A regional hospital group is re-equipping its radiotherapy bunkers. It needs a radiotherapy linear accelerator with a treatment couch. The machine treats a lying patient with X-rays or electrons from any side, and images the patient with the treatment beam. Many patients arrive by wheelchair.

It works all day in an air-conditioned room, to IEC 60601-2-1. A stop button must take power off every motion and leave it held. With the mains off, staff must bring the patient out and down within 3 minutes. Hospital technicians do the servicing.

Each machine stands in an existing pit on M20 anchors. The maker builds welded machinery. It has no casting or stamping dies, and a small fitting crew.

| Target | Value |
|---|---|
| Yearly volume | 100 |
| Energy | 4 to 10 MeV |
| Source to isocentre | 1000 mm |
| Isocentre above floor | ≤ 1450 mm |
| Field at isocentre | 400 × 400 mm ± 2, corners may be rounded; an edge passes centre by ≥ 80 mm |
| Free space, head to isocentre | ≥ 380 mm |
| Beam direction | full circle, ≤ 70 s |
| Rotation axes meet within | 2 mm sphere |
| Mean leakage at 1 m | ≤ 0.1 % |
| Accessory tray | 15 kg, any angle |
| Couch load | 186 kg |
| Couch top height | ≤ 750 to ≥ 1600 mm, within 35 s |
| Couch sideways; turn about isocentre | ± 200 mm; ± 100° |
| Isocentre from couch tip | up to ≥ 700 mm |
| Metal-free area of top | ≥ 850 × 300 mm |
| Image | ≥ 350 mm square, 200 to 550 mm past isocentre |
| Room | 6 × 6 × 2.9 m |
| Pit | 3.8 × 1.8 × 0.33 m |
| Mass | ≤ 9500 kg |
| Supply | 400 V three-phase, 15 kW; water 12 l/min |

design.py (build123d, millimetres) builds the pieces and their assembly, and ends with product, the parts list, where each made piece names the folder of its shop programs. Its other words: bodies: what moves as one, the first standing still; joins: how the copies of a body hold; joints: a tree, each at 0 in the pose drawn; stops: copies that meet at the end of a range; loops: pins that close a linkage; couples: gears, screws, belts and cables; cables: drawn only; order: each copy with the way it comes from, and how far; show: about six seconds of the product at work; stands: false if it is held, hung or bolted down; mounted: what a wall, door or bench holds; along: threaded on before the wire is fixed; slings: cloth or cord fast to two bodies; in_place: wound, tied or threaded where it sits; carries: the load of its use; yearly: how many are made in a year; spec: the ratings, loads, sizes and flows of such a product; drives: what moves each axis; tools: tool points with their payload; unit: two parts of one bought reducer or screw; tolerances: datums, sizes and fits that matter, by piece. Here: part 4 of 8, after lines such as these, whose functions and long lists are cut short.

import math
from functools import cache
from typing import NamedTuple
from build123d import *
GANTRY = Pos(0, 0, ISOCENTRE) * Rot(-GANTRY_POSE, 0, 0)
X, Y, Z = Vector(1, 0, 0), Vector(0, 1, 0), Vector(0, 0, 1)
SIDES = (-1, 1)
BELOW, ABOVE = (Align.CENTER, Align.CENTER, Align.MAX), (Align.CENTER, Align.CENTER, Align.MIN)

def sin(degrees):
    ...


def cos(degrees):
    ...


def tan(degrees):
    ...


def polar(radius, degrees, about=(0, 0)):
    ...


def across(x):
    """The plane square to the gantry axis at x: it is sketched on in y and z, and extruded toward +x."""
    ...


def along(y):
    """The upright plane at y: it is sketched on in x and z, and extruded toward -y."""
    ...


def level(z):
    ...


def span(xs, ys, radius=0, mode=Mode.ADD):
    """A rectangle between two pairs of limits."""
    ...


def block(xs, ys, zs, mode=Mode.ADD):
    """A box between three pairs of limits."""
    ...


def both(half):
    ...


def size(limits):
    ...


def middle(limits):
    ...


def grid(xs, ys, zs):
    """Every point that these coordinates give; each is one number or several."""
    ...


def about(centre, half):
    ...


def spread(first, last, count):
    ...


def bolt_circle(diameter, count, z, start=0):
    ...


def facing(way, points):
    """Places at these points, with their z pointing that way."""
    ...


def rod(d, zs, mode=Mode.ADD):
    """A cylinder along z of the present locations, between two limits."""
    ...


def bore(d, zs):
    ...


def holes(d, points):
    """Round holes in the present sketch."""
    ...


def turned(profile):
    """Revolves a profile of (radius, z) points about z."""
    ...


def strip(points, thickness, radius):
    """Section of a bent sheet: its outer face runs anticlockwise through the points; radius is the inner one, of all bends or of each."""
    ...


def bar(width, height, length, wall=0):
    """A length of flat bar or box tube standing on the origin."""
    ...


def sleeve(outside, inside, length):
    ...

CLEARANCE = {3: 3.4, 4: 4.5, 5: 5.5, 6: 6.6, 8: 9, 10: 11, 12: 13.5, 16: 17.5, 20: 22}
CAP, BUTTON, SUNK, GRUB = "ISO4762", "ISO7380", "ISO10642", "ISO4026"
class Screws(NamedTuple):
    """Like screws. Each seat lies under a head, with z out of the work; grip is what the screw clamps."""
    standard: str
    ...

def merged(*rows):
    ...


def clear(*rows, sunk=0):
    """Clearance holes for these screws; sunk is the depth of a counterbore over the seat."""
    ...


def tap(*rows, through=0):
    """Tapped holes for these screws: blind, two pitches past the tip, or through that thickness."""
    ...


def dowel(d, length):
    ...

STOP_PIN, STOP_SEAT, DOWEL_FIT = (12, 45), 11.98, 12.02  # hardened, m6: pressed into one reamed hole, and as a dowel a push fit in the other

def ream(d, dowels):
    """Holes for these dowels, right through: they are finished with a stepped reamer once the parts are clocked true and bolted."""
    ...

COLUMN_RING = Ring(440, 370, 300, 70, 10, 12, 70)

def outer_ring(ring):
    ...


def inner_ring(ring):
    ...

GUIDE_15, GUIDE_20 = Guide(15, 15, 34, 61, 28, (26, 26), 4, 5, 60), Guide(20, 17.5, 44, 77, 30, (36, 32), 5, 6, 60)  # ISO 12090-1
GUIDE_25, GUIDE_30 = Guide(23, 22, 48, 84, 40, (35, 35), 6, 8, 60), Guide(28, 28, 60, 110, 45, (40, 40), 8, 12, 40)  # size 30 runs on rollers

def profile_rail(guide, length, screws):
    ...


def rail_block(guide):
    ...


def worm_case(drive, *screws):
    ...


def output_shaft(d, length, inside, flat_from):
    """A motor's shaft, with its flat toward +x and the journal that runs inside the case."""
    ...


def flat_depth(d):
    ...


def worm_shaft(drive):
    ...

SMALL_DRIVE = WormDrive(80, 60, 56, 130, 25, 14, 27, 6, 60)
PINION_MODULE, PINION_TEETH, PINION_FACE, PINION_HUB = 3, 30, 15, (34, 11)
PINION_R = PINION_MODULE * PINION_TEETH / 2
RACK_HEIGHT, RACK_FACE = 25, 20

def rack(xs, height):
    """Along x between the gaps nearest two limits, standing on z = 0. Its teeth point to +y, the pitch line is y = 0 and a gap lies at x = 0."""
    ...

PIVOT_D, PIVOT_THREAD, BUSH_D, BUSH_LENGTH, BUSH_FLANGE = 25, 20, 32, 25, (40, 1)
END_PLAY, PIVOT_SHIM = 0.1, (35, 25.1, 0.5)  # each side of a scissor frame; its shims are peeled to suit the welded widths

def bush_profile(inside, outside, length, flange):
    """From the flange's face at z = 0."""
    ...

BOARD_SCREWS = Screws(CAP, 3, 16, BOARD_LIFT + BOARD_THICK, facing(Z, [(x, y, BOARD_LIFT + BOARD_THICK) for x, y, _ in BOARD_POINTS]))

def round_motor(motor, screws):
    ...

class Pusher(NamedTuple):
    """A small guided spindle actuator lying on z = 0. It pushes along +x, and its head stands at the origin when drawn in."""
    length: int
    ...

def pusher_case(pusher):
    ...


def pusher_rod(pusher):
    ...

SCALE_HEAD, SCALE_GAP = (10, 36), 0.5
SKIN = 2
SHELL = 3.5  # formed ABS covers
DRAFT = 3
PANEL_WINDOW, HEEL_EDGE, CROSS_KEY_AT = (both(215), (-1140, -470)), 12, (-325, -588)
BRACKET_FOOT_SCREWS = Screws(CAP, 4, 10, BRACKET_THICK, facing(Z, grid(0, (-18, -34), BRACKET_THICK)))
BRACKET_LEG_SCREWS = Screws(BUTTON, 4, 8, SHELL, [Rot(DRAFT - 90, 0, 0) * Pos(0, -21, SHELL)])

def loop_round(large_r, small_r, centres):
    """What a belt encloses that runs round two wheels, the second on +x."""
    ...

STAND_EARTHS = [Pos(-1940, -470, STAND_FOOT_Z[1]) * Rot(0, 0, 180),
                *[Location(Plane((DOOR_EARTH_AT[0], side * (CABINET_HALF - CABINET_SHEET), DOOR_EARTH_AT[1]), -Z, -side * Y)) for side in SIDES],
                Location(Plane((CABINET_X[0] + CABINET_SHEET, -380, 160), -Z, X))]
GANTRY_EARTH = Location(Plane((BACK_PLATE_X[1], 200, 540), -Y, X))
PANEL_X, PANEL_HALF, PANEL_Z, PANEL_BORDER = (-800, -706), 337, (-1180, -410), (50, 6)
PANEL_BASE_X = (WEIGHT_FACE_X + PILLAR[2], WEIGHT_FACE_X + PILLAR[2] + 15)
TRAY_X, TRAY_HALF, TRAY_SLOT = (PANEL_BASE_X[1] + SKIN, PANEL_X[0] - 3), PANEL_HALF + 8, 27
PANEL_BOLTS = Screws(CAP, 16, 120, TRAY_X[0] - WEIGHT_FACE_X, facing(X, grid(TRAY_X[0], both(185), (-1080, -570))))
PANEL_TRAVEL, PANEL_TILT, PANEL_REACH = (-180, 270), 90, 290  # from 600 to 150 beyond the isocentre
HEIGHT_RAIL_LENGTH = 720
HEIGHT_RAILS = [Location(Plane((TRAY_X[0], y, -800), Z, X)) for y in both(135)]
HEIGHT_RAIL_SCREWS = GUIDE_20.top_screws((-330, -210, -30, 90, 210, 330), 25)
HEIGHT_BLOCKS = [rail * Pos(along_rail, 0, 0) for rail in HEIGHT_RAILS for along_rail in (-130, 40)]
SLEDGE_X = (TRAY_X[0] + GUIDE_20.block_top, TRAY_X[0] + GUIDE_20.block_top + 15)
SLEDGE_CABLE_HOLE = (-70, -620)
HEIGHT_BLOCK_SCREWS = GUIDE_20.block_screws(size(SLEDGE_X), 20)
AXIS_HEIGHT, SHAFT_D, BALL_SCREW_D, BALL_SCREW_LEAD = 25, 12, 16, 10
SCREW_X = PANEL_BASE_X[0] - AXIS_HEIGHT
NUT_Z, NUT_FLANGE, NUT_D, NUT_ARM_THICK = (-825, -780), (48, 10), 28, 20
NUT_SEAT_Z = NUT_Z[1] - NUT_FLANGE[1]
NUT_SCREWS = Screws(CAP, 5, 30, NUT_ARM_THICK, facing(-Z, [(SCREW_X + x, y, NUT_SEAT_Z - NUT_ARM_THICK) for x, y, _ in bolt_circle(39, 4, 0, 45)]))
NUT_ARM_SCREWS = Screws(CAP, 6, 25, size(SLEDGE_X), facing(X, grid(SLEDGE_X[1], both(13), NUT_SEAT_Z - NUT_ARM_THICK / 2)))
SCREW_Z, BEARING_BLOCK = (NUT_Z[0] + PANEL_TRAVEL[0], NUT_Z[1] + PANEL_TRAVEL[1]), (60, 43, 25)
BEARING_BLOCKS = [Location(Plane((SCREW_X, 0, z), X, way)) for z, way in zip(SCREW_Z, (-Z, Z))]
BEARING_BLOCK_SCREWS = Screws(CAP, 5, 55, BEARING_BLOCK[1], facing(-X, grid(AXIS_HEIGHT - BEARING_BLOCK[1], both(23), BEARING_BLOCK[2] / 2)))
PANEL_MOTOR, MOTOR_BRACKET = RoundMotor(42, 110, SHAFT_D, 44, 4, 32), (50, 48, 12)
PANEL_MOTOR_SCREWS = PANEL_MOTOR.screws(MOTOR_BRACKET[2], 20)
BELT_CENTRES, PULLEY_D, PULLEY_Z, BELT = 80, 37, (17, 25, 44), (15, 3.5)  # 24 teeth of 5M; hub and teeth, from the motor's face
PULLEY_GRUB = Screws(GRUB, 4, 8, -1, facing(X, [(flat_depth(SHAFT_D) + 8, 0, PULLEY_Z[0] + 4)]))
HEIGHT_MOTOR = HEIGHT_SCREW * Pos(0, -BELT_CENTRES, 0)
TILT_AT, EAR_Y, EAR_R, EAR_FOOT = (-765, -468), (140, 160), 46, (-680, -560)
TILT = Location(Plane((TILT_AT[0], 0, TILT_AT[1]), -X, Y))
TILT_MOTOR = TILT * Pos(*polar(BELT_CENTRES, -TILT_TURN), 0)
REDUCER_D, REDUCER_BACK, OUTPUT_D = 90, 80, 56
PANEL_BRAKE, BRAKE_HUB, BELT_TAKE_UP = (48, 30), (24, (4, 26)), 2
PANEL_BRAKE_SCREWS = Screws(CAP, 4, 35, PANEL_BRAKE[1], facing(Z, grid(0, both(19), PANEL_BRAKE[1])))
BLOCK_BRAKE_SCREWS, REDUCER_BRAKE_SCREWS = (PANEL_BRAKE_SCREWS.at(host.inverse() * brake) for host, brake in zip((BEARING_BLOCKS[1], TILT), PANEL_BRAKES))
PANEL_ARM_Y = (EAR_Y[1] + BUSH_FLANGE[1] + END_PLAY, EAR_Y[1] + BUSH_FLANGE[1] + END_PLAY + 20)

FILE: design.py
REDUCER_SCREWS = Screws(SUNK, 6, 30, size(EAR_Y), facing(Z, bolt_circle(75, 6, EAR_Y[1])))
OUTPUT_SCREWS = Screws(CAP, 8, 35, size(PANEL_ARM_Y), facing(Z, bolt_circle(38, 6, PANEL_ARM_Y[1])))
EAR_SCREWS = [Screws(CAP, 8, 30, size(SLEDGE_X), facing(-X, grid(SLEDGE_X[0], side * middle(EAR_Y), (EAR_FOOT[0] + 35, middle(EAR_FOOT) + 12, EAR_FOOT[1] - 14)))) for side in SIDES]
BED_X, BED_Z = (PANEL_X[0] + 2, PANEL_X[0] + 10), (-1168, -640)
BED_SCREWS = [Screws(CAP, 6, 20, size(BED_X), facing(-X, grid(BED_X[0], side * middle(PANEL_ARM_Y), (-1140, -900, -730, -660)))) for side in SIDES]
REACH_RAIL_LENGTH = 450
REACH_RAILS = [Location(Plane((BED_X[1], y, -938), -Z, X)) for y in both(110)]
REACH_RAIL_SCREWS = GUIDE_15.top_screws(spread(-146, 214, 4), 16)
REACH_BLOCKS = [rail * Pos(along_rail, 0, 0) for rail in REACH_RAILS for along_rail in (-192, -100)]
DRAWER_X = (BED_X[1] + GUIDE_15.block_top, BED_X[1] + GUIDE_15.block_top + 6)
REACH_BLOCK_SCREWS = GUIDE_15.block_screws(size(DRAWER_X), 10)._replace(standard=SUNK)
REACH_PUSHER = Pusher(400, 36, 22, PANEL_REACH, GUIDE_15.block_top)
REACH_DRIVE = Location(Plane((BED_X[1], 0, -1060), -Z, X))
DETECTOR, DETECTOR_THICK, DETECTOR_Z = 460, 36, -944  # 400 square is active
DETECTOR_SCREWS = Screws(CAP, 5, 12, size(DRAWER_X), facing(-X, grid(DRAWER_X[0], both(200), about(DETECTOR_Z, 200))))
PANEL_BRACKETS = [Location(Plane((BED_X[1], side * (PANEL_HALF - SHELL / cos(DRAFT) - (BED_X[1] - PANEL_X[0]) * tan(DRAFT)), z), side * Y.cross(X), X)) for z in (-1100, -680) for side in SIDES]
PANEL_BOARD = Location(Plane((PANEL_BASE_X[0], -110, -800), Z, -X))


def bracket_screws(grip, length):
    """Through the plate that a motor's bracket stands on."""
    return Screws(CAP, 5, length, grip, facing(X, grid(AXIS_HEIGHT + grip, both(17), MOTOR_BRACKET[2] / 2)))


HEIGHT_BRACKET_SCREWS, TILT_BRACKET_SCREWS = bracket_screws(TRAY_X[0] - PANEL_BASE_X[0], 25), bracket_screws(size(SLEDGE_X), 25)


def make_panel_base():
    with BuildPart() as base:
        with BuildSketch(across(PANEL_BASE_X[0])):
            span(PANEL_WINDOW[0], (PANEL_Z[0] + 10, PANEL_Z[1] - 20), 10)
            span(both(TRAY_SLOT), SCREW_Z, 8, Mode.SUBTRACT)
        extrude(amount=size(PANEL_BASE_X))
        clear(PANEL_BOLTS, HEIGHT_BRACKET_SCREWS.at(HEIGHT_MOTOR))
        tap(HEIGHT_RAIL_SCREWS.at(*HEIGHT_RAILS)._replace(grip=HEIGHT_RAIL_SCREWS.grip + SKIN), BEARING_BLOCK_SCREWS.at(*BEARING_BLOCKS), BOARD_SCREWS.at(PANEL_BOARD), through=size(PANEL_BASE_X))
    return base.part


def make_panel_tray():
    with BuildPart() as tray:
        with BuildSketch(level(PANEL_Z[0])):
            add(strip([(TRAY_X[1], TRAY_HALF), (PANEL_BASE_X[1], TRAY_HALF), (PANEL_BASE_X[1], -TRAY_HALF), (TRAY_X[1], -TRAY_HALF)], SKIN, 4))
        extrude(amount=size(PANEL_Z), dir=Z)
        with BuildSketch(across(PANEL_BASE_X[1])):
            span(both(TRAY_SLOT), SCREW_Z, 8)
        extrude(amount=SKIN, mode=Mode.SUBTRACT)
        clear(PANEL_BOLTS, HEIGHT_BRACKET_SCREWS.at(HEIGHT_MOTOR), HEIGHT_RAIL_SCREWS.at(*HEIGHT_RAILS)._replace(grip=HEIGHT_RAIL_SCREWS.grip + SKIN))
    return tray.part


@cache
def make_height_rail():
    return profile_rail(GUIDE_20, HEIGHT_RAIL_LENGTH, HEIGHT_RAIL_SCREWS)


@cache
def make_height_rail_block():
    return rail_block(GUIDE_20)


@cache
def make_bearing_block():
    with BuildPart() as housing:
        block((AXIS_HEIGHT - BEARING_BLOCK[1], AXIS_HEIGHT), both(BEARING_BLOCK[0] / 2), (0, BEARING_BLOCK[2]))
        bore(SHAFT_D + 0.03, (0, BEARING_BLOCK[2]))
        clear(BEARING_BLOCK_SCREWS)
        tap(BLOCK_BRAKE_SCREWS)
    return housing.part


def make_ball_screw():
    """Drawn from the outer face of its lower bearing, toward its pulley."""
    shoulder = -BEARING_BLOCK[2] - 0.02
    in_brake = [-size(SCREW_Z) - 2 * BEARING_BLOCK[2] - z for z in BRAKE_HUB[1]]
    with BuildPart() as screw:
        rod(SHAFT_D, (in_brake[1], PULLEY_Z[2]))
        rod(BALL_SCREW_D, (shoulder + 0.04 - size(SCREW_Z), shoulder))
        for flat in (PULLEY_Z[::2], in_brake):
            block((flat_depth(SHAFT_D), SHAFT_D), both(SHAFT_D), flat, Mode.SUBTRACT)
    return screw.part


@cache
def make_panel_brake():
    with BuildPart() as brake:
        add(sleeve(PANEL_BRAKE[0], SHAFT_D + 1, PANEL_BRAKE[1]))
        bore(BRAKE_HUB[0] + 0.06, (BRAKE_HUB[1][0] - 0.05, BRAKE_HUB[1][1] + 0.05))
        clear(PANEL_BRAKE_SCREWS)
    return brake.part


@cache
def make_panel_brake_hub():
    with BuildPart() as hub:
        rod(*BRAKE_HUB)
        bore(SHAFT_D + 0.02, BRAKE_HUB[1])
        block((flat_depth(SHAFT_D) + 0.01, SHAFT_D / 2 + 1), both(SHAFT_D / 2), BRAKE_HUB[1])
    return hub.part


def make_ball_nut():
    with BuildPart() as nut:
        with Locations((SCREW_X, 0)):
            rod(NUT_D, NUT_Z)
            rod(NUT_FLANGE[0], (NUT_SEAT_Z, NUT_Z[1]))
            bore(BALL_SCREW_D + 0.06, NUT_Z)
        tap(NUT_SCREWS)
    return nut.part


def make_nut_arm():
    with BuildPart() as arm:
        with BuildSketch(level(NUT_SEAT_Z - NUT_ARM_THICK)):
            span((SCREW_X - 23, SLEDGE_X[0]), both(23))
            holes(NUT_D + 0.5, [(SCREW_X, 0)])
        extrude(amount=NUT_ARM_THICK)
        clear(NUT_SCREWS)
        tap(NUT_ARM_SCREWS)
    return arm.part


@cache
def make_motor_bracket():
    """The motor shifts in its slots, to tension the belt."""
    with BuildPart() as bracket:
        with BuildSketch():
            span((AXIS_HEIGHT - MOTOR_BRACKET[1], AXIS_HEIGHT), both(MOTOR_BRACKET[0] / 2))
            holes(SHAFT_D + 2 * BELT_TAKE_UP + 1, [(0, 0)])
            with Locations(*grid(0, both(PANEL_MOTOR.pattern / 2), 0)):
                SlotCenterToCenter(2 * BELT_TAKE_UP, CLEARANCE[PANEL_MOTOR.screw], 90, mode=Mode.SUBTRACT)
        extrude(amount=MOTOR_BRACKET[2])
        tap(TILT_BRACKET_SCREWS)
    return bracket.part


@cache
def make_panel_gearmotor():
    return round_motor(PANEL_MOTOR, PANEL_MOTOR_SCREWS)


@cache
def make_panel_gearmotor_shaft():
    return output_shaft(SHAFT_D, PANEL_MOTOR.shaft_length, 15, PULLEY_Z[0])


@cache
def make_timing_pulley():
    with BuildPart() as pulley:
        rod(26, PULLEY_Z[:2])
        rod(PULLEY_D, PULLEY_Z[1:])
        for flange in ((PULLEY_Z[1], PULLEY_Z[1] + 1.5), (PULLEY_Z[2] - 1.5, PULLEY_Z[2])):
            rod(PULLEY_D + 5, flange)
        bore(SHAFT_D + 0.02, PULLEY_Z[::2])
        tap(PULLEY_GRUB, through=10)
    return pulley.part


@cache
def make_timing_belt():
    with BuildPart() as belt:
        with BuildSketch(level(middle(PULLEY_Z[1:]) - BELT[0] / 2)):
            for r, mode in ((PULLEY_D / 2 + BELT[1], Mode.ADD), (PULLEY_D / 2, Mode.SUBTRACT)):
                add(loop_round(r, r, BELT_CENTRES), mode=mode)
        extrude(amount=BELT[0], dir=Z)
    return belt.part


def make_sledge():
    with BuildPart() as sledge:
        with BuildSketch(across(SLEDGE_X[0])):
            span(both(165), (-975, -506), 8)
            holes(30, [SLEDGE_CABLE_HOLE])
        extrude(amount=size(SLEDGE_X))
        clear(HEIGHT_BLOCK_SCREWS.at(*HEIGHT_BLOCKS), NUT_ARM_SCREWS, *EAR_SCREWS, TILT_BRACKET_SCREWS.at(TILT_MOTOR))
    return sledge.part


def tilt_ear(side):
    """Comes up to the hinge from below, clear of the cover's edge as that swings back."""
    with BuildPart() as lug:
        with BuildSketch(along(max(side * y for y in EAR_Y))):
            with Locations(TILT_AT):
                Circle(EAR_R)
            Polygon(polar(EAR_R - 4, 215, TILT_AT), (SLEDGE_X[1], EAR_FOOT[1]), (SLEDGE_X[1], EAR_FOOT[0]), (SLEDGE_X[1] + 16, EAR_FOOT[0]), polar(EAR_R - 4, -10, TILT_AT), align=None)
            holes(OUTPUT_D + 2 if side > 0 else PIVOT_THREAD, [TILT_AT])
        extrude(amount=size(EAR_Y))
        tap(EAR_SCREWS[side > 0])
        clear(REDUCER_SCREWS.at(TILT))
    return lug.part


def make_pivot_ear():
    return tilt_ear(-1)


def make_reducer_ear():
    return tilt_ear(1)


def make_tilt_reducer():
    with BuildPart() as case:
        rod(REDUCER_D, (REDUCER_BACK, EAR_Y[0]))
        for d, zs in ((SHAFT_D, (0, EAR_Y[0])), (SHAFT_D + 10, (REDUCER_BACK + 5, REDUCER_BACK + 15)), (OUTPUT_D + 6, (EAR_Y[0] - 30, EAR_Y[0] - 15)), (OUTPUT_D, (EAR_Y[0] - 15, EAR_Y[0]))):
            bore(d + 0.06, zs)
        tap(REDUCER_SCREWS, REDUCER_BRAKE_SCREWS)
    return case.part


def make_tilt_reducer_input():
    with BuildPart() as shaft:
        rod(SHAFT_D, (PULLEY_Z[0], EAR_Y[0] - 31))
        rod(SHAFT_D + 10, (REDUCER_BACK + 5.05, REDUCER_BACK + 14.95))
        block((flat_depth(SHAFT_D), SHAFT_D), both(SHAFT_D), (PULLEY_Z[0], REDUCER_BACK - BRAKE_HUB[1][0]), Mode.SUBTRACT)
    return shaft.part


def make_tilt_reducer_output():
    with BuildPart() as flange:
        rod(OUTPUT_D, (EAR_Y[0] - 20, PANEL_ARM_Y[0]))
        rod(OUTPUT_D + 6, (EAR_Y[0] - 29.95, EAR_Y[0] - 15.05))
        tap(OUTPUT_SCREWS)
    return flange.part


def panel_arm(side):
    with BuildPart() as arm:
        with BuildSketch(along(max(side * y for y in PANEL_ARM_Y))):
            with Locations(TILT_AT):
                Circle(35)
            Polygon((BED_X[1], TILT_AT[1]), (BED_X[1], BED_Z[0]), (DRAWER_X[0] - 2, BED_Z[0]), (DRAWER_X[0] - 2, -705), (TILT_AT[0] + 30, -640), (TILT_AT[0] + 30, TILT_AT[1]), align=None)
            if side < 0:
                holes(BUSH_D, [TILT_AT])
        extrude(amount=size(PANEL_ARM_Y))
        tap(BED_SCREWS[side > 0])
        clear(OUTPUT_SCREWS.at(TILT))
    return arm.part


def make_idle_panel_arm():
    return panel_arm(-1)


def make_driven_panel_arm():
    return panel_arm(1)


def make_panel_bed():
    with BuildPart() as bed:
        with BuildSketch(across(BED_X[0])):
            span(both(PANEL_ARM_Y[1] + 4), BED_Z, 6)
            for place in PANEL_BRACKETS[::2]:
                span(both(PANEL_HALF - 10), about(place.position.Z, 20), 6)
        extrude(amount=size(BED_X))
        clear(*BED_SCREWS)
        tap(REACH_RAIL_SCREWS.at(*REACH_RAILS), REACH_PUSHER.foot_screws.at(REACH_DRIVE), BRACKET_FOOT_SCREWS.at(*PANEL_BRACKETS), through=size(BED_X))
    return bed.part


@cache
def make_reach_rail():
    return profile_rail(GUIDE_15, REACH_RAIL_LENGTH, REACH_RAIL_SCREWS)


@cache
def make_reach_rail_block():
    return rail_block(GUIDE_15)


def make_reach_actuator():
    return pusher_case(REACH_PUSHER)


def make_reach_actuator_rod():
    return pusher_rod(REACH_PUSHER)


def make_drawer():
    with BuildPart() as drawer:
        with BuildSketch(across(DRAWER_X[0])):
            span(both(DETECTOR / 2 - 15), about(DETECTOR_Z, DETECTOR / 2), 6)
        extrude(amount=size(DRAWER_X))
        clear(REACH_BLOCK_SCREWS.at(*REACH_BLOCKS), REACH_PUSHER.head_screws.at(REACH_DRIVE), DETECTOR_SCREWS)
    return drawer.part


def make_detector():
    with BuildPart() as detector:
        with BuildSketch(across(DRAWER_X[1])):
            span(both(DETECTOR / 2), about(DETECTOR_Z, DETECTOR / 2), 6)
        extrude(amount=DETECTOR_THICK)
        tap(DETECTOR_SCREWS)
    return detector.part


@cache
def panel_body(wall):
    inset, shoulder = wall / cos(DRAFT) - 20 * tan(DRAFT), PANEL_X[1] - PANEL_BORDER[1] - wall
    with BuildPart() as body:
        with BuildSketch(across(PANEL_X[0] - 20)):
            span(both(PANEL_HALF - inset), (PANEL_Z[0] + inset, PANEL_Z[1] - inset), 22 - wall)
        extrude(amount=shoulder - PANEL_X[0] + 20, taper=DRAFT)
        fillet(body.edges().group_by(Axis.X)[-1], 10 - wall)
        for x, border in ((shoulder, 20), (shoulder + PANEL_BORDER[1], PANEL_BORDER[0])):
            with BuildSketch(across(x)):
                span(both(PANEL_HALF - border), (PANEL_Z[0] + border, PANEL_Z[1] - border), 12)
        loft()
    return body.part


def make_panel_cover():
    """The detector slides out through its lower end."""
    with BuildPart() as cover:
        add(panel_body(0))
        add(panel_body(SHELL), mode=Mode.SUBTRACT)
        split(bisect_by=across(PANEL_X[0]))
        block((PANEL_X[0], DRAWER_X[1] + DETECTOR_THICK + 1), both(DETECTOR / 2 + 3), (PANEL_Z[0], PANEL_Z[0] + 20), Mode.SUBTRACT)
        clear(BRACKET_LEG_SCREWS.at(*PANEL_BRACKETS))
    return cover.part


# ---------------------------------------------------------------- couch: foot and column

COLUMN_X = 900
FOOT_Z, FOOT_NOSE, FOOT_HALF = (15, 75), 500, 250
COLUMN = Pos(COLUMN_X, 0, FOOT_Z[1])
FOOT_BOLTS = Screws(CAP, 20, 130, 100, facing(Z, grid(535, (-135, -50, 50, 135), FOOT_Z[1]) + grid(585, both(92), FOOT_Z[1])))
CABLE_SLOT = 36
FOOT_COVER_Z, FOOT_COVER_R, FOOT_COVER_NOSE, FOOT_COVER_LEAN = (10, 135), 292, 448, (7, 29)
FOOT_COVER_SCREWS = Screws(BUTTON, 5, 16, SHELL, facing(Z, grid((570, 680), both(215), FOOT_COVER_Z[1])))
ZERO_MARK = 3  # a tick in the lift base stands over a dot in the foot cover when the column is straight
FOOT_POST = (20, FOOT_COVER_Z[1] - SHELL - FOOT_Z[1])
BRAKE_D, BRAKE_HEIGHT, BRAKE_BORE = 160, 50, 60
BRAKE_SCREWS = Screws(CAP, 8, 25, 10, facing(Z, bolt_circle(190, 6, 10, 30)))

LIFT_BASE_Z = (FOOT_Z[1] + COLUMN_RING.height, FOOT_Z[1] + COLUMN_RING.height + 25)
COLUMN_BOLTS = COLUMN_RING.inner_bolts(size(LIFT_BASE_Z), 45)
BRAKE_HUB_SCREWS = Screws(CAP, 10, 40, size(LIFT_BASE_Z), facing(Z, bolt_circle(100, 6, COLUMN_RING.height + size(LIFT_BASE_Z))))
# The column turns all round on a slip ring, whose tang stands in the foot's slot
SLIP_RING = Pos(COLUMN_X, 0, LIFT_BASE_Z[1])
SLIP_BODY, SLIP_FLANGE, SLIP_OUTLET, SLIP_CORE, SLIP_TANG = (BRAKE_BORE - 1, 92), (80, 4), (36, 18), 24, (20, 140)
SLIP_RING_SCREWS = Screws(CAP, 4, 12, SLIP_FLANGE[1], facing(Z, bolt_circle(71, 3, SLIP_FLANGE[1])))


def make_foot():
    with BuildPart() as foot:
        with BuildSketch(level(FOOT_Z[0])):
            span((FOOT_NOSE, COLUMN_X), both(FOOT_HALF))
            with Locations((COLUMN_X, 0)):
                Circle(FOOT_HALF)
            span((0, COLUMN_X + 25), both(CABLE_SLOT / 2), 14, Mode.SUBTRACT)
        extrude(amount=size(FOOT_Z))
        clear(FOOT_BOLTS)
        tap(COLUMN_RING.outer_bolts.at(COLUMN), BRAKE_SCREWS.at(COLUMN))
        ream(STOP_SEAT, COLUMN_RING.outer_dowels(COLUMN))
    return foot.part


@cache
def make_foot_post():
    with BuildPart() as post:
        rod(FOOT_POST[0], (0, FOOT_POST[1]))
        tap(FOOT_COVER_SCREWS._replace(seats=[Pos(0, 0, FOOT_POST[1] + SHELL)]))
    return post.part


@cache
def foot_cover_body(wall):
    floor, radius = FOOT_COVER_Z[0] - 20, FOOT_COVER_R + 20 * tan(FOOT_COVER_LEAN[0]) - wall / cos(FOOT_COVER_LEAN[0])
    with BuildPart() as body:
        with BuildSketch(level(floor)):
            span((300, COLUMN_X), both(radius))
            with Locations((COLUMN_X, 0)):
                Circle(radius)
        extrude(amount=FOOT_COVER_Z[1] - wall - floor, taper=FOOT_COVER_LEAN[0])
        split(bisect_by=Plane((FOOT_COVER_NOSE, 0, FOOT_COVER_Z[0]), z_dir=(cos(FOOT_COVER_LEAN[1]), 0, -sin(FOOT_COVER_LEAN[1]))).offset(wall))
        fillet(body.faces().sort_by(Axis.X)[0].edges().sort_by(Axis.Z)[1:3], 16 - wall)
        fillet(body.faces().sort_by(Axis.Z)[-1].edges(), 10 - wall)
    return body.part


def make_foot_cover():
    with BuildPart() as cover:
        add(foot_cover_body(0))
        add(foot_cover_body(SHELL), mode=Mode.SUBTRACT)
        split(bisect_by=level(FOOT_COVER_Z[0]))
        with Locations(COLUMN):
            bore(COLUMN_RING.outside + 10, (0, 100))
        with Locations(*facing(Y, [(COLUMN_X, 0, FOOT_COVER_Z[1] - 18)])):
            bore(ZERO_MARK, both(FOOT_COVER_R))
        clear(FOOT_COVER_SCREWS)
    return cover.part


def make_column_outer_ring():
    return outer_ring(COLUMN_RING)


def make_column_inner_ring():
    return inner_ring(COLUMN_RING)


def make_column_brake():
    """Spring-applied, with a hollow shaft for the slip ring"""
    with BuildPart() as brake:
        rod(BRAKE_D + 55, (0, 10))
        rod(BRAKE_D, (0, BRAKE_HEIGHT))
        bore(BRAKE_BORE, (0, BRAKE_HEIGHT))
        bore(120.1, (30, BRAKE_HEIGHT))
        clear(BRAKE_SCREWS)
    return brake.part


def make_column_brake_hub():
    with BuildPart() as hub:
        rod(120, (30, COLUMN_RING.height))
        bore(BRAKE_BORE, (0, COLUMN_RING.height))
        tap(BRAKE_HUB_SCREWS)
    return hub.part


def make_slip_ring():
    with BuildPart() as case:
        rod(SLIP_BODY[0], (-SLIP_BODY[1], 0))
        for d, height in (SLIP_FLANGE, SLIP_OUTLET):
            rod(d, (0, height))
        bore(SLIP_CORE + 0.06, (-SLIP_BODY[1], -10))
        bore(SLIP_CORE + 10.06, (-80, -10))
        clear(SLIP_RING_SCREWS)
    return case.part


def make_slip_ring_core():
    with BuildPart() as core:
        rod(SLIP_CORE, (-SLIP_BODY[1] - 5, -10.05))
        rod(SLIP_CORE + 10, (-79.95, -10.05))
        block(both(SLIP_TANG[0] / 2), both(CABLE_SLOT / 2 - 0.1), (-SLIP_TANG[1], -SLIP_BODY[1] - 5))
    return core.part


# ---------------------------------------------------------------- couch: two-stage scissor lift

LIFT_TRAVEL, TREATMENT_LIFT = 1100, 540
LIFT_X, LIFT_HALF = (610, 1715), 298
PLATFORM_Z, PLATFORM_X, PLATFORM_HALF = (412, 432), (602, 1704), 296
LIFT_RAIL_X, LIFT_RAIL_HEIGHT, LIFT_RAIL_Y = (675, 1655), 76, (222, 242)
ARM_LENGTH, ARM_WIDTH, ARM_THICK = 900, 70, BUSH_LENGTH
INNER_ARM_Y = 147
OUTER_ARM_Y = INNER_ARM_Y + ARM_THICK + PIVOT_SHIM[2] + BUSH_FLANGE[1] + END_PLAY
AXLE_X, AXLE_Z = 715, (LIFT_BASE_Z[1] + LIFT_RAIL_HEIGHT / 2, PLATFORM_Z[0] - LIFT_RAIL_HEIGHT / 2)
ARM_ANGLE = math.degrees(math.asin(size(AXLE_Z) / 2 / ARM_LENGTH))
ROLLER_X = AXLE_X + ARM_LENGTH * cos(ARM_ANGLE)
ROLLER_RUN = ROLLER_X - AXLE_X - math.sqrt(ARM_LENGTH ** 2 - ((size(AXLE_Z) + LIFT_TRAVEL) / 2) ** 2)
AXLE_D, JOURNAL_D, AXLE_BUSH_D, ROLLER_D, AXLE_FLANGE = 50, 30, 38, 48, (58, 2)
AXLE_PLAY = 0.16
AXLE_SHOULDER = LIFT_RAIL_Y[0] - AXLE_FLANGE[1] - AXLE_PLAY
# Each frame of two arms is drawn from its axle along +x.
LOWER_INNER, UPPER_INNER = Pos(AXLE_X, 0, AXLE_Z[0]) * Rot(0, -ARM_ANGLE, 0), Pos(ROLLER_X, 0, AXLE_Z[1]) * Rot(0, 180 - ARM_ANGLE, 0)
LOWER_OUTER, UPPER_OUTER = Pos(ROLLER_X, 0, AXLE_Z[0]) * Rot(0, 180 + ARM_ANGLE, 0), Pos(AXLE_X, 0, AXLE_Z[1]) * Rot(0, ARM_ANGLE, 0)
PIVOTS = (ARM_LENGTH / 2, ARM_LENGTH)
SCISSOR_PIVOTS = [frame * seat for frame in (LOWER_INNER, UPPER_INNER) for side in SIDES for seat in facing(side * Y, grid(PIVOTS, side * (INNER_ARM_Y + ARM_THICK), 0))]
TORSION_TUBE, TORSION_TUBE_AT = (60.3, 16), ((825, -4), (ARM_LENGTH, 0))  # two tie the arms of each inner frame, against roll
EYE_D, EYE_WIDTH, RAM_AXLE_FIT = 70, 60, AXLE_D + 0.08
RAM_EYES = [frame.position for frame in (LOWER_INNER, UPPER_INNER)]
RAM_WAY, RAM_LENGTH = (RAM_EYES[1] - RAM_EYES[0]).normalized(), (RAM_EYES[1] - RAM_EYES[0]).length
RAM_STROKE = math.sqrt(ARM_LENGTH ** 2 + 3 * ((size(AXLE_Z) + LIFT_TRAVEL) / 2) ** 2) - RAM_LENGTH
RAM = Location(Plane(RAM_EYES[0], Y, RAM_WAY))
RAM_TUBE, RAM_ROD, RAM_GEARBOX, RAM_MOTOR = (90, 78), 60, (75, 165), (88, 92, 415)  # the motor's diameter, offset and end
RAM_PISTON = (170, 310)  # ball nut 40 x 10 and safety nut
RAM_SPACER = (64, 51, INNER_ARM_Y - EYE_WIDTH / 2 - 1)
RAM_AXLE_GRUB = Screws(GRUB, 8, 8, -1, facing(X, [(AXLE_D / 2 + 8, 0, 30)]))
RAIL_SCREW_X = (775, 1040, 1300)
LOWER_RAIL_SCREWS = Screws(CAP, 10, 90, LIFT_RAIL_HEIGHT, facing(Z, grid(RAIL_SCREW_X, both(middle(LIFT_RAIL_Y)), LIFT_BASE_Z[1] + LIFT_RAIL_HEIGHT)))
UPPER_RAIL_SCREWS = Screws(SUNK, 10, 40, size(PLATFORM_Z), facing(Z, grid(RAIL_SCREW_X, both(middle(LIFT_RAIL_Y)), PLATFORM_Z[1])))
SKIRT_X, SKIRT_HALF, SKIRT_FOLD, SKIRT_FOLDS = (630, 1698), 287, 35, 20
APRON_Z, APRON_THICK = (375, PLATFORM_Z[1] - 1), 2
APRON_SCREWS = Screws(BUTTON, 4, 10, APRON_THICK, facing(-Y, grid(both(400), -PLATFORM_HALF - APRON_THICK, middle(PLATFORM_Z))))
APRONS = [Pos(middle(PLATFORM_X), 0, 0) * Rot(0, 0, turn) for turn in (0, 180)]
GRIP_D, GRIP_Y, GRIP_TOP, GRIP_OUT, GRIP_BEND = 16, -270, 315, 44, 32
COUCH_EARTHS = [Pos(620, 70, FOOT_Z[1]) * Rot(0, 0, -90), Pos(1020, -20, LIFT_BASE_Z[1]) * Rot(0, 0, -90)]
EARTH_POINTS = [*STAND_EARTHS, GANTRY * GANTRY_EARTH, *COUCH_EARTHS]


def make_lift_base():
    with BuildPart() as base:
        with BuildSketch(level(LIFT_BASE_Z[0])):
            span(LIFT_X, both(LIFT_HALF), 20)
            holes(BRAKE_BORE, [(COLUMN_X, 0)])
            with Locations(*grid(COLUMN_X, both(LIFT_HALF), 0)):
                Rectangle(ZERO_MARK, ZERO_MARK, 45, mode=Mode.SUBTRACT)
        extrude(amount=size(LIFT_BASE_Z))
        clear(COLUMN_BOLTS.at(COLUMN), BRAKE_HUB_SCREWS.at(COLUMN))
        tap(LOWER_RAIL_SCREWS, through=size(LIFT_BASE_Z))
        tap(SLIP_RING_SCREWS.at(SLIP_RING))
        ream(STOP_SEAT, COLUMN_RING.inner_dowels(COLUMN))
    return base.part


def make_column_grip():
    """The hoop by which the column is swung."""
    z = middle(LIFT_BASE_Z)
    with BuildPart() as grip:
        with BuildLine(along(GRIP_Y)):
            FilletPolyline((LIFT_X[0], z), (LIFT_X[0] - GRIP_OUT, z), (LIFT_X[0] - GRIP_OUT, GRIP_TOP), (LIFT_X[0], GRIP_TOP), radius=GRIP_BEND)
        with BuildSketch(Plane((LIFT_X[0], GRIP_Y, z), z_dir=X)):
            Circle(GRIP_D / 2)
        sweep()
    return grip.part


def lift_rail(axle_z):
    """A bushed seat for the fixed axle and a track for the rolling one; drawn about y = 0."""
    with BuildPart() as rail:
        with BuildSketch(along(size(LIFT_RAIL_Y) / 2)):
            span(LIFT_RAIL_X, about(axle_z, LIFT_RAIL_HEIGHT / 2))
            holes(AXLE_BUSH_D, [(AXLE_X, axle_z)])
            with Locations((ROLLER_X - ROLLER_RUN / 2, axle_z)):
                SlotCenterToCenter(ROLLER_RUN + 0.1, ROLLER_D + 0.3, mode=Mode.SUBTRACT)
        extrude(amount=size(LIFT_RAIL_Y))
    return rail.part


@cache
def make_lower_lift_rail():
    with BuildPart() as rail:
        add(lift_rail(AXLE_Z[0]))
        clear(LOWER_RAIL_SCREWS.at(Pos(0, middle(LIFT_RAIL_Y), 0)))
    return rail.part


@cache
def make_upper_lift_rail():
    with BuildPart() as rail:
        add(lift_rail(AXLE_Z[1]))
        tap(UPPER_RAIL_SCREWS.at(Pos(0, middle(LIFT_RAIL_Y), 0)))
    return rail.part


def scissor_arm(axle_hole, pivot_hole):
    with BuildPart() as arm:
        with BuildSketch(along(ARM_THICK / 2)):
            with Locations((ARM_LENGTH / 2, 0)):
                SlotCenterToCenter(ARM_LENGTH, ARM_WIDTH)
            holes(axle_hole, [(0, 0)])
            holes(pivot_hole, [(x, 0) for x in PIVOTS])
        extrude(amount=ARM_THICK)
    return arm.part


@cache
def make_inner_scissor_arm():
    return scissor_arm(RAM_AXLE_FIT, PIVOT_THREAD)


@cache
def make_outer_scissor_arm():
    return scissor_arm(AXLE_D + 0.3, BUSH_D)


AXLE_HALF = [(AXLE_D / 2, AXLE_SHOULDER), (JOURNAL_D / 2, AXLE_SHOULDER), (JOURNAL_D / 2, LIFT_RAIL_Y[1] - 1), (JOURNAL_D / 2 - 1, LIFT_RAIL_Y[1]), (0, LIFT_RAIL_Y[1])]
AXLE = [(r, -z) for r, z in reversed(AXLE_HALF)] + AXLE_HALF
AXLE_BUSH = bush_profile(JOURNAL_D + 0.08, AXLE_BUSH_D + 0.05, size(LIFT_RAIL_Y), AXLE_FLANGE)
LIFT_ROLLER = bush_profile(JOURNAL_D + 0.08, ROLLER_D, size(LIFT_RAIL_Y), AXLE_FLANGE)


@cache
def make_scissor_axle():
    with BuildPart() as axle:
        turned(AXLE)
    return axle.part


def make_ram_axle():
    """Of quenched and tempered bar, and not welded in, so that the ram can be changed."""
    return make_scissor_axle()


@cache
def make_ram_spacer():
    """Welded to its arm. It centres the ram's eye, and its set screw holds the axle."""
    with BuildPart() as spacer:
        add(sleeve(*RAM_SPACER))
        tap(RAM_AXLE_GRUB, through=12)
    return spacer.part


@cache
def make_axle_bush():
    with BuildPart() as bush:
        turned(AXLE_BUSH)
    return bush.part


@cache
def make_lift_roller():
    with BuildPart() as roller:
        turned(LIFT_ROLLER)
    return roller.part


@cache
def make_torsion_tube():
    return sleeve(TORSION_TUBE[0], TORSION_TUBE[0] - 2 * TORSION_TUBE[1], 2 * INNER_ARM_Y)


def ram_eye(z):
    with Locations(*facing(X, [(0, 0, z)])):
        rod(EYE_D, both(EYE_WIDTH / 2))
        bore(RAM_AXLE_FIT, both(EYE_WIDTH / 2))


def make_lift_actuator():
    """Ball screw in a tube along z, with the gearbox and thrust bearing at its foot and the braked motor beside it."""
    motor_d, motor_offset, motor_end_z = RAM_MOTOR
    with BuildPart() as case:
        block(both(EYE_WIDTH / 2 - 2), both(25), (20, RAM_GEARBOX[0]))
        ram_eye(0)
        with BuildSketch(level(RAM_GEARBOX[0])):
            span((-RAM_TUBE[0] / 2 - 2, motor_offset + motor_d / 2 + 2), both(RAM_TUBE[0] / 2 + 0.5), 30)
        extrude(amount=size(RAM_GEARBOX))
        rod(RAM_TUBE[0], (RAM_GEARBOX[1], RAM_LENGTH - 48))
        with Locations((motor_offset, 0, 0)):
            rod(motor_d, (RAM_GEARBOX[1], motor_end_z))
        bore(RAM_TUBE[1] + 0.1, (RAM_PISTON[0] - 0.05, RAM_PISTON[1] + RAM_STROKE + 0.05))
        bore(RAM_ROD + 0.1, (RAM_PISTON[0], RAM_LENGTH))
    return case.part


def make_lift_actuator_rod():
    with BuildPart() as ram:
        rod(RAM_TUBE[1], RAM_PISTON)
        rod(RAM_ROD, (RAM_PISTON[0], RAM_LENGTH - 40))
        rod(RAM_ROD - 10, (RAM_PISTON[0], RAM_LENGTH - 20))
        ram_eye(RAM_LENGTH)
    return ram.part


def make_skirt():
    heights = spread(LIFT_BASE_Z[1], PLATFORM_Z[0], 2 * SKIRT_FOLDS + 1)

    def pleats(inset):
        wires = [Wire.make_polygon([(SKIRT_X[i] + (1 - 2 * i) * fold, j * (SKIRT_HALF - fold), z) for i, j in ((0, -1), (1, -1), (1, 1), (0, 1))])
                 for z, fold in zip(heights, [inset + SKIRT_FOLD * (k % 2) for k in range(len(heights))])]
        return Solid.make_loft(wires, ruled=True)

    with BuildPart() as skirt:
        add(pleats(0))
        add(pleats(5), mode=Mode.SUBTRACT)
    return skirt.part


@cache
def make_apron():
    length, half = size(PLATFORM_X) / 2 + APRON_THICK, PLATFORM_HALF + APRON_THICK
    with BuildPart() as apron:
        with BuildSketch(level(APRON_Z[0])):
            add(strip([(-length, -1), (-length, -half), (length, -half), (length, -1)], APRON_THICK, 8))
        extrude(amount=size(APRON_Z))
        clear(APRON_SCREWS)
    return apron.part


# ---------------------------------------------------------------- couch: slides

LATERAL_TRAVEL, LONG_TRAVEL = 250, 1250  # the top runs out until a patient's pelvis lies at the isocentre
CROSS_RAIL_X, CROSS_RAIL_LENGTH = (650, 1173), 2 * LATERAL_TRAVEL + GUIDE_30.block_length
CROSS_RAILS = [Pos(x, 0, PLATFORM_Z[1]) * Rot(0, 0, 90) for x in CROSS_RAIL_X]
CROSS_RAIL_SCREWS = GUIDE_30.top_screws((-280, -200, -80, 80, 200, 280), 35)
CARRIAGE_Z = (PLATFORM_Z[1] + GUIDE_30.block_top, PLATFORM_Z[1] + GUIDE_30.block_top + 20)
CROSS_BLOCK_SCREWS = GUIDE_30.block_screws(size(CARRIAGE_Z), 30)
CROSS_RACK_X = CROSS_RAIL_X[1] + GUIDE_30.block_width / 2 + RACK_HEIGHT
CROSS_RACK = Pos(CROSS_RACK_X, 0, PLATFORM_Z[1]) * Rot(0, 0, -90)
CROSS_RACK_SCREWS = Screws(CAP, 6, 30, size(PLATFORM_Z), facing(-Z, grid(spread(-210, 210, 4), -13, -size(PLATFORM_Z))))
# Flat pans close the housing's underside, so that where it overhangs it has no edge to shear with. Rails and rack run in close tunnels, and the pinion is shut in.
PAN_Z, PAN_HALF, TUNNEL_GAP = (PLATFORM_Z[1] + 2, PLATFORM_Z[1] + 5), PLATFORM_HALF - 1, 3
RAIL_WAY, RACK_WAY = (both(GUIDE_30.width / 2 + TUNNEL_GAP), (0, PLATFORM_Z[1] + GUIDE_30.height + TUNNEL_GAP)), ((CROSS_RACK_X - 24, CROSS_RACK_X + 6), (0, PLATFORM_Z[1] + RACK_FACE + TUNNEL_GAP))
PAN_X = [(PLATFORM_X[0] + 1, CROSS_RAIL_X[0] + RAIL_WAY[0][0]), (CROSS_RAIL_X[0] + RAIL_WAY[0][1], CROSS_RAIL_X[1] + RAIL_WAY[0][0]), (RACK_WAY[0][1], PLATFORM_X[1] - 1)]
# A blade stands up from the platform through a slot too narrow for a finger. It is the slide's stop, and leads the two drag-chain cables in.
# Their loop rolls on the pan, in a trough between a kerb and a bar.
BLADE_X, BLADE, BLADE_TOP, BLADE_SLOT, CABLE_LOOP = 820, (6, 40), CARRIAGE_Z[0] - 4, 7.5, (840, 930)
BLADE_FOOT, BLADE_BEND = 75, 8
BLADE_SCREWS = Screws(CAP, 6, 20, BLADE[0], facing(-Z, grid(BLADE_X - BLADE_FOOT + 14, both(10), PLATFORM_Z[0] - BLADE[0])))
CARRIAGE_CABLE_HOLE, KERB_X, KERB_HEIGHT = (CABLE_LOOP[1], 30), (CABLE_LOOP[0] - 14, CABLE_LOOP[0] - 4), 15
KERB_SCREWS = Screws(SUNK, 4, 12, size(PAN_Z), facing(-Z, grid(middle(KERB_X), (-200, 0, 200), PAN_Z[0])))
RAIL_TUNNEL_LENGTH, PAN_BAR = 238, (12, 250)
RAIL_TUNNELS = [Pos(x, y, 0) for x in CROSS_RAIL_X for y in both(PAN_HALF - RAIL_TUNNEL_LENGTH / 2)]
PAN_BARS = [Pos(x, y, 0) for x in (BLADE_X - 20, CABLE_LOOP[1] + 10, *spread(PAN_X[2][0] + 7, PAN_X[2][1] - 7, 3)) for y in both(PAN_HALF - PAN_BAR[1] / 2)]
PAN_SCREWS = Screws(SUNK, 4, 50, CARRIAGE_Z[0] - PAN_Z[0], facing(-Z, grid(0, both(96), PAN_Z[0])))
TUNNEL_SCREWS = [PAN_SCREWS.at(Pos(x, 0, 0)) for x in both(24)]
ALL_PAN_SCREWS = merged(TUNNEL_SCREWS[0].at(*RAIL_TUNNELS), TUNNEL_SCREWS[1].at(*RAIL_TUNNELS[:2]), PAN_SCREWS.at(*PAN_BARS))
RACK_ROOF_SCREWS = Screws(SUNK, 4, 30, CARRIAGE_Z[0] - RACK_WAY[1][1], facing(-Z, grid(middle(RACK_WAY[0]), both(200), RACK_WAY[1][1])))
CROSS_DRIVE = SMALL_DRIVE._replace(shaft_length=CARRIAGE_Z[0] - PAN_Z[1] - 2)
CROSS_MOTOR = Pos(CROSS_RACK_X + PINION_R, 0, CARRIAGE_Z[0]) * Rot(180, 0, 0)  # sunk through the carriage, on a plate
CROSS_PLATE_THICK = 10
CROSS_MOTOR_SCREWS = CROSS_DRIVE.screws(CROSS_PLATE_THICK, 20)
CROSS_PLATE_SCREWS = CROSS_MOTOR_SCREWS._replace(seats=facing(Z, grid((-12, 40), both(70), CROSS_PLATE_THICK)))
CROSS_PINION = CROSS_MOTOR * Pos(0, 0, CROSS_DRIVE.shaft_length) * Rot(180, 0, 0)
STOP_SLEEVE = (22, 11.6, 22)
STOP_PIN_Y = LATERAL_TRAVEL + (BLADE[1] + STOP_SLEEVE[0]) / 2
CHANNEL_X, CHANNEL_WIDTH, CHANNEL_HEIGHT, CHANNEL_THICK = (606, 2378), 232, (540, 592), 6  # half its width
WEB_Z = CHANNEL_HEIGHT[1] - CHANNEL_THICK
LONG_RAIL_Y, LONG_BLOCK_X = 195, (675, 1060)
LONG_RAIL_X = (LONG_BLOCK_X[0] - GUIDE_25.block_length // 2, LONG_BLOCK_X[1] + GUIDE_25.block_length // 2 + LONG_TRAVEL)
LONG_RAILS = [Pos(middle(LONG_RAIL_X), y, WEB_Z) * Rot(180, 0, 0) for y in both(LONG_RAIL_Y)]
SPAR_X, SPAR_Y, SPAR_HEIGHT = (905, 2325), (180, 225), 60  # a spar lies over each rail, and shares its screws
LONG_RAIL_SCREW_X = [*spread(-840, 720, 14), 780]
LONG_RAIL_SCREWS, SPAR_SCREWS = GUIDE_25.under_screws(LONG_RAIL_SCREW_X[:3], CHANNEL_THICK, 16), GUIDE_25.under_screws(LONG_RAIL_SCREW_X[3:], CHANNEL_THICK + SPAR_HEIGHT, 75)
LONG_BLOCKS = [Pos(x, y, WEB_Z) * Rot(180, 0, 0) for y in both(LONG_RAIL_Y) for x in LONG_BLOCK_X]
RISER, RISER_HEIGHT = (50, 444), WEB_Z - GUIDE_25.block_top - CARRIAGE_Z[1]
RISERS = [Pos(x, 0, CARRIAGE_Z[1]) for x in LONG_BLOCK_X]
LONG_BLOCK_SCREWS = GUIDE_25.block_screws(RISER_HEIGHT + size(CARRIAGE_Z), 75)
TREATMENT_X, TREATMENT_HALF = (500, 1480), 168  # no metal crosses this window of the top
END_STOP, STOP_PAD = (20, 36, 20), (36, 20, 6)
END_STOP_Y = TREATMENT_HALF + END_STOP[1] / 2
END_STOPS = [Pos(x + side * (END_STOP[0] / 2 + STOP_PAD[2]), END_STOP_Y, WEB_Z) for x, side in zip(LONG_RAIL_X, SIDES)]
END_STOP_SCREWS = Screws(CAP, 6, 16, CHANNEL_THICK, facing(Z, grid(0, both(8), CHANNEL_THICK)))
# The rack lies outside the window, on the frame and under the far spar. The motor's shaft reaches up to it through the window, and behind that through a slot.
LONG_DRIVE, LONG_RACK_Y, SHAFT_SLOT = SMALL_DRIVE._replace(shaft_length=63), TREATMENT_HALF + 5, 22
LONG_MOTOR = Pos(985, LONG_RACK_Y - PINION_R, CARRIAGE_Z[1] + SMALL_DRIVE.depth) * Rot(0, 0, 180)
LONG_MOTOR_SCREWS = SMALL_DRIVE.screws(size(CARRIAGE_Z), 30, back=True)
LONG_PINION = LONG_MOTOR * Pos(0, 0, LONG_DRIVE.shaft_length - PINION_FACE - PINION_HUB[1]) * Rot(0, 0, 90)
LONG_RACK = Pos(LONG_MOTOR.position.X, LONG_RACK_Y, CHANNEL_HEIGHT[1] + RACK_FACE) * Rot(180, 0, 0)
LONG_RACK_X, LONG_RACK_HEIGHT = [x - LONG_MOTOR.position.X for x in SPAR_X], SPAR_Y[1] - LONG_RACK_Y + PINION_MODULE
# One tape lies along the top of the cross rack, one in the crown of the near long rail.
LATERAL_SCALE, LONG_SCALE, LONG_SCALE_HEAD = CROSS_RACK * Pos(0, -13, RACK_FACE + SCALE_GAP), LONG_BLOCKS[0] * Pos(195, 0, GUIDE_25.height + SCALE_GAP), (SCALE_HEAD[0], 80)
RISER_DUCT = (22, 160, 21)  # for cables: diameter, place, height
COUCH_BOARD = Pos(1580, -60, CARRIAGE_Z[1])
HOUSING_Z, HOUSING_THICK, HOUSING_LIP = (PAN_Z[0], 586), 2, CHANNEL_WIDTH + 2
# With the top run out, a lid covers the motor and the board, and the slots that the top's frame runs in are too narrow for a finger.
# Tail, handles and end stops pass 26 over the lid and the housing's ends, which leaves a finger room
LID_X, LID_HALF, LID_TOP, LID_FOOT = (1110, PLATFORM_X[1]), CHANNEL_WIDTH - CHANNEL_THICK - 2, 540, 28
LID_SCREWS = Screws(CAP, 4, 10, HOUSING_THICK, facing(Z, grid((1150, 1660), both(LID_HALF + 18), CARRIAGE_Z[1] + HOUSING_THICK)))
HOUSING_SCREWS = [Screws(BUTTON, 4, 10, HOUSING_THICK, facing(side * Y, grid((940, 1300, 1660), side * (PLATFORM_HALF + HOUSING_THICK), middle(CARRIAGE_Z)))) for side in SIDES]
HOUSING_END_SCREWS = Screws(BUTTON, 4, 10, HOUSING_THICK, facing(X, grid(size(PLATFORM_X) / 2 + HOUSING_THICK, both(200), middle(CARRIAGE_Z))))
KEYPAD_AT, KEYPAD, KEYPAD_HOLE = (760, 530), (278, 88), 22
BEZEL = ((606, 914), (466, 578))
BEZEL_SCREWS = Screws(BUTTON, 3, 6, HOUSING_THICK, facing(Z, grid(both(142), 473 - KEYPAD_AT[1], HOUSING_THICK)))
BEZELS = [Location(Plane((KEYPAD_AT[0], side * (PLATFORM_HALF + HOUSING_THICK), KEYPAD_AT[1]), -side * X, side * Y)) for side in SIDES]


def make_platform():
    with BuildPart() as platform:
        with BuildSketch(level(PLATFORM_Z[0])):
            span(PLATFORM_X, both(PLATFORM_HALF), 10)
            span(about(BLADE_X, BLADE[0] + BLADE_BEND), both(BLADE[1] / 2 + 3), 4, Mode.SUBTRACT)
        extrude(amount=size(PLATFORM_Z))
        clear(UPPER_RAIL_SCREWS, CROSS_RACK_SCREWS.at(CROSS_RACK))
        tap(CROSS_RAIL_SCREWS.at(*CROSS_RAILS), through=size(PLATFORM_Z))
        tap(APRON_SCREWS.at(*APRONS), BLADE_SCREWS)
    return platform.part


@cache
def make_cross_rail():
    return profile_rail(GUIDE_30, CROSS_RAIL_LENGTH, CROSS_RAIL_SCREWS)


@cache
def make_cross_rail_block():
    return rail_block(GUIDE_30)


def make_cross_rack():
    with BuildPart() as toothed_bar:
        add(rack(both(PLATFORM_HALF - 6), RACK_HEIGHT))
        tap(CROSS_RACK_SCREWS)
    return toothed_bar.part


def make_lateral_gearmotor():
    return worm_case(CROSS_DRIVE, CROSS_MOTOR_SCREWS)


def make_lateral_gearmotor_shaft():
    return worm_shaft(CROSS_DRIVE)


@cache
def make_stop_pin():
    return dowel(*STOP_PIN)


@cache
def make_dowel():
    return dowel(*STOP_PIN)


@cache
def make_stop_sleeve():
    return sleeve(*STOP_SLEEVE)


@cache
def make_stop_pad():
    return bar(*STOP_PAD)


def make_carriage():
    with BuildPart() as carriage:
        with BuildSketch(level(CARRIAGE_Z[0])):
            span(PLATFORM_X, both(PLATFORM_HALF), 3)
            holes(STOP_SEAT, grid(BLADE_X, both(STOP_PIN_Y), 0))
            with Locations(tuple(CROSS_MOTOR.position)[:2]):
                span((-43, 43), (-56, 43), 5, Mode.SUBTRACT)
                span((0, 175), (-56, 6), 5, Mode.SUBTRACT)
            holes(40, [CARRIAGE_CABLE_HOLE])
            holes(SCALE_HEAD[0], [tuple(LATERAL_SCALE.position), tuple(LONG_SCALE.position)])
        extrude(amount=size(CARRIAGE_Z))
        clear(CROSS_BLOCK_SCREWS.at(*CROSS_RAILS), LONG_BLOCK_SCREWS.at(*LONG_BLOCKS), LONG_MOTOR_SCREWS.at(LONG_MOTOR))
        tap(*HOUSING_SCREWS, HOUSING_END_SCREWS.at(*APRONS), BOARD_SCREWS.at(COUCH_BOARD), LID_SCREWS, CROSS_PLATE_SCREWS.at(CROSS_MOTOR), ALL_PAN_SCREWS, RACK_ROOF_SCREWS)
    return carriage.part


def make_lateral_motor_plate():
    with BuildPart() as plate:
        with BuildSketch():
            span((-38.5, 0), both(43), 3)
            span((-24, 52), both(82), 8)
            holes(22, [(0, 0)])
        extrude(amount=CROSS_PLATE_THICK)
        clear(CROSS_MOTOR_SCREWS, CROSS_PLATE_SCREWS)
    return plate.part


def make_stop_blade():
    """Its foot is screwed under the platform; the cables come up between its two legs."""
    back, sole = BLADE_X + BLADE[0] / 2, PLATFORM_Z[0] - BLADE[0]
    with BuildPart() as blade:
        with BuildSketch(along(BLADE[1] / 2)):
            add(strip([(BLADE_X - BLADE_FOOT, sole), (back, sole), (back, BLADE_TOP)], BLADE[0], BLADE_BEND))
        extrude(amount=BLADE[1], dir=-Y)
        block(about(BLADE_X, 35), both(9), (sole, BLADE_TOP - 8), Mode.SUBTRACT)
        clear(BLADE_SCREWS)
    return blade.part


@cache
def make_rail_tunnel():
    """An H section; its upper groove clears the screw heads under the carriage."""
    with BuildPart() as tunnel:
        with BuildSketch(along(RAIL_TUNNEL_LENGTH / 2)):
            span(both(GUIDE_30.block_width / 2), (PAN_Z[1], CARRIAGE_Z[0]))
            span(*RAIL_WAY, mode=Mode.SUBTRACT)
            span(RAIL_WAY[0], about(CARRIAGE_Z[0], 8), mode=Mode.SUBTRACT)
        extrude(amount=RAIL_TUNNEL_LENGTH)
        clear(*TUNNEL_SCREWS)
    return tunnel.part


def make_rack_roof():
    with BuildPart() as roof:
        block(RACK_WAY[0], both(PAN_HALF), (RACK_WAY[1][1], CARRIAGE_Z[0]))
        with Locations(LATERAL_SCALE):
            bore(CLEARANCE[SCALE_HEAD[0]], (0, SCALE_HEAD[1]))
        clear(RACK_ROOF_SCREWS)
    return roof.part


@cache
def make_pan_bar():
    with BuildPart() as spacer:
        block(*[both(side / 2) for side in PAN_BAR], (PAN_Z[1], CARRIAGE_Z[0]))
        clear(PAN_SCREWS)
    return spacer.part


def make_cable_kerb():
    with BuildPart() as kerb:
        block(KERB_X, both(PAN_HALF), (PAN_Z[1], PAN_Z[1] + KERB_HEIGHT))
        tap(KERB_SCREWS)
    return kerb.part


def under_pan(xs):
    with BuildPart() as sheet:
        with BuildSketch(level(PAN_Z[0])):
            span(xs, both(PAN_HALF))
            for x in CROSS_RAIL_X:
                span(about(x, GUIDE_30.block_width / 2 + 1), both(GUIDE_30.block_length / 2 + 1), mode=Mode.SUBTRACT)
            span(about(BLADE_X, BLADE_SLOT / 2), both(STOP_PIN_Y), 3, Mode.SUBTRACT)
        extrude(amount=size(PAN_Z))
        clear(ALL_PAN_SCREWS, KERB_SCREWS)
    return sheet.part


def make_front_pan():
    return under_pan(PAN_X[0])


def make_middle_pan():
    return under_pan(PAN_X[1])


def make_rear_pan():
    return under_pan(PAN_X[2])


@cache
def make_block_riser():
    """A beam across the carriage, under a pair of blocks."""
    with BuildPart() as riser:
        with BuildSketch():
            Rectangle(*RISER)
            holes(15, [tuple((RISERS[0].inverse() * seat).position) for seat in CROSS_BLOCK_SCREWS.at(CROSS_RAILS[0]).seats[::2]])  # over two screws' heads
        extrude(amount=RISER_HEIGHT)
        with Locations(*facing(X, grid(0, both(RISER_DUCT[1]), RISER_DUCT[2]))):
            bore(RISER_DUCT[0], both(RISER[0]))
        clear(LONG_BLOCK_SCREWS.at(*LONG_BLOCKS[::2]).at(RISERS[0].inverse()))
    return riser.part


@cache
def make_long_rail():
    return profile_rail(GUIDE_25, size(LONG_RAIL_X), LONG_RAIL_SCREWS)


@cache
def make_long_rail_block():
    return rail_block(GUIDE_25)


def make_long_rack():
    with BuildPart() as toothed_bar:
        add(rack(LONG_RACK_X, LONG_RACK_HEIGHT))
        clear(SPAR_SCREWS.at(LONG_RACK.inverse() * LONG_RAILS[1]))
    return toothed_bar.part


def make_long_scale_head():
    return dowel(*LONG_SCALE_HEAD)


def make_long_gearmotor():
    return worm_case(LONG_DRIVE, LONG_MOTOR_SCREWS)


def make_long_gearmotor_shaft():
    return worm_shaft(LONG_DRIVE)


@cache
def make_small_gearmotor():
    return worm_case(SMALL_DRIVE, LONG_MOTOR_SCREWS)


@cache
def make_small_gearmotor_shaft():
    return worm_shaft(SMALL_DRIVE)


@cache
def make_end_stop():
    with BuildPart() as stop:
        Box(*END_STOP, align=BELOW)
        tap(END_STOP_SCREWS)
    return stop.part


def housing_side(side):
    y = PLATFORM_HALF + HOUSING_THICK
    with BuildPart() as housing:
        with BuildSketch(across(PLATFORM_X[0])):
            add(strip([(y, HOUSING_Z[0]), (y, HOUSING_Z[1]), (HOUSING_LIP, HOUSING_Z[1]), (HOUSING_LIP, LID_TOP - 5)], HOUSING_THICK, (6, HOUSING_THICK)))
        extrude(amount=size(PLATFORM_X), dir=X)
        with BuildSketch(along(y + 1)):
            with Locations(*[(x, 0) for x in CROSS_RAIL_X]):
                span(*RAIL_WAY)
            span(*RACK_WAY)
            with Locations(KEYPAD_AT):
                Circle(KEYPAD_HOLE / 2)
        extrude(amount=5, mode=Mode.SUBTRACT)
        clear(HOUSING_SCREWS[1])
        tap(BEZEL_SCREWS.at(BEZELS[1]), through=HOUSING_THICK)
        if side < 0:
            mirror(about=Plane.XZ, mode=Mode.REPLACE)
    return housing.part


def make_near_housing():
    return housing_side(-1)


def make_far_housing():
    return housing_side(1)


@cache
def make_housing_end():
    with BuildPart() as end:
        with BuildSketch(across(size(PLATFORM_X) / 2)):
            span(both(HOUSING_LIP - 1), (HOUSING_Z[0], CHANNEL_HEIGHT[0] - 4))
            span(both(LID_HALF), (HOUSING_Z[0], LID_TOP))
        extrude(amount=HOUSING_THICK)
        clear(HOUSING_END_SCREWS)
    return end.part


@cache
def make_housing_cap():
    """Closes an end of the housing's side, with a seam toward the end plate; a far one."""
    with BuildPart() as cap:
        with BuildSketch(across(0)) as outline:
            span((HOUSING_LIP, PLATFORM_HALF + HOUSING_THICK), HOUSING_Z)
            fillet(outline.vertices().group_by(Axis.Y)[-1].sort_by(Axis.X)[-1], 8)
        extrude(amount=HOUSING_THICK / 2, both=True)
    return cap.part
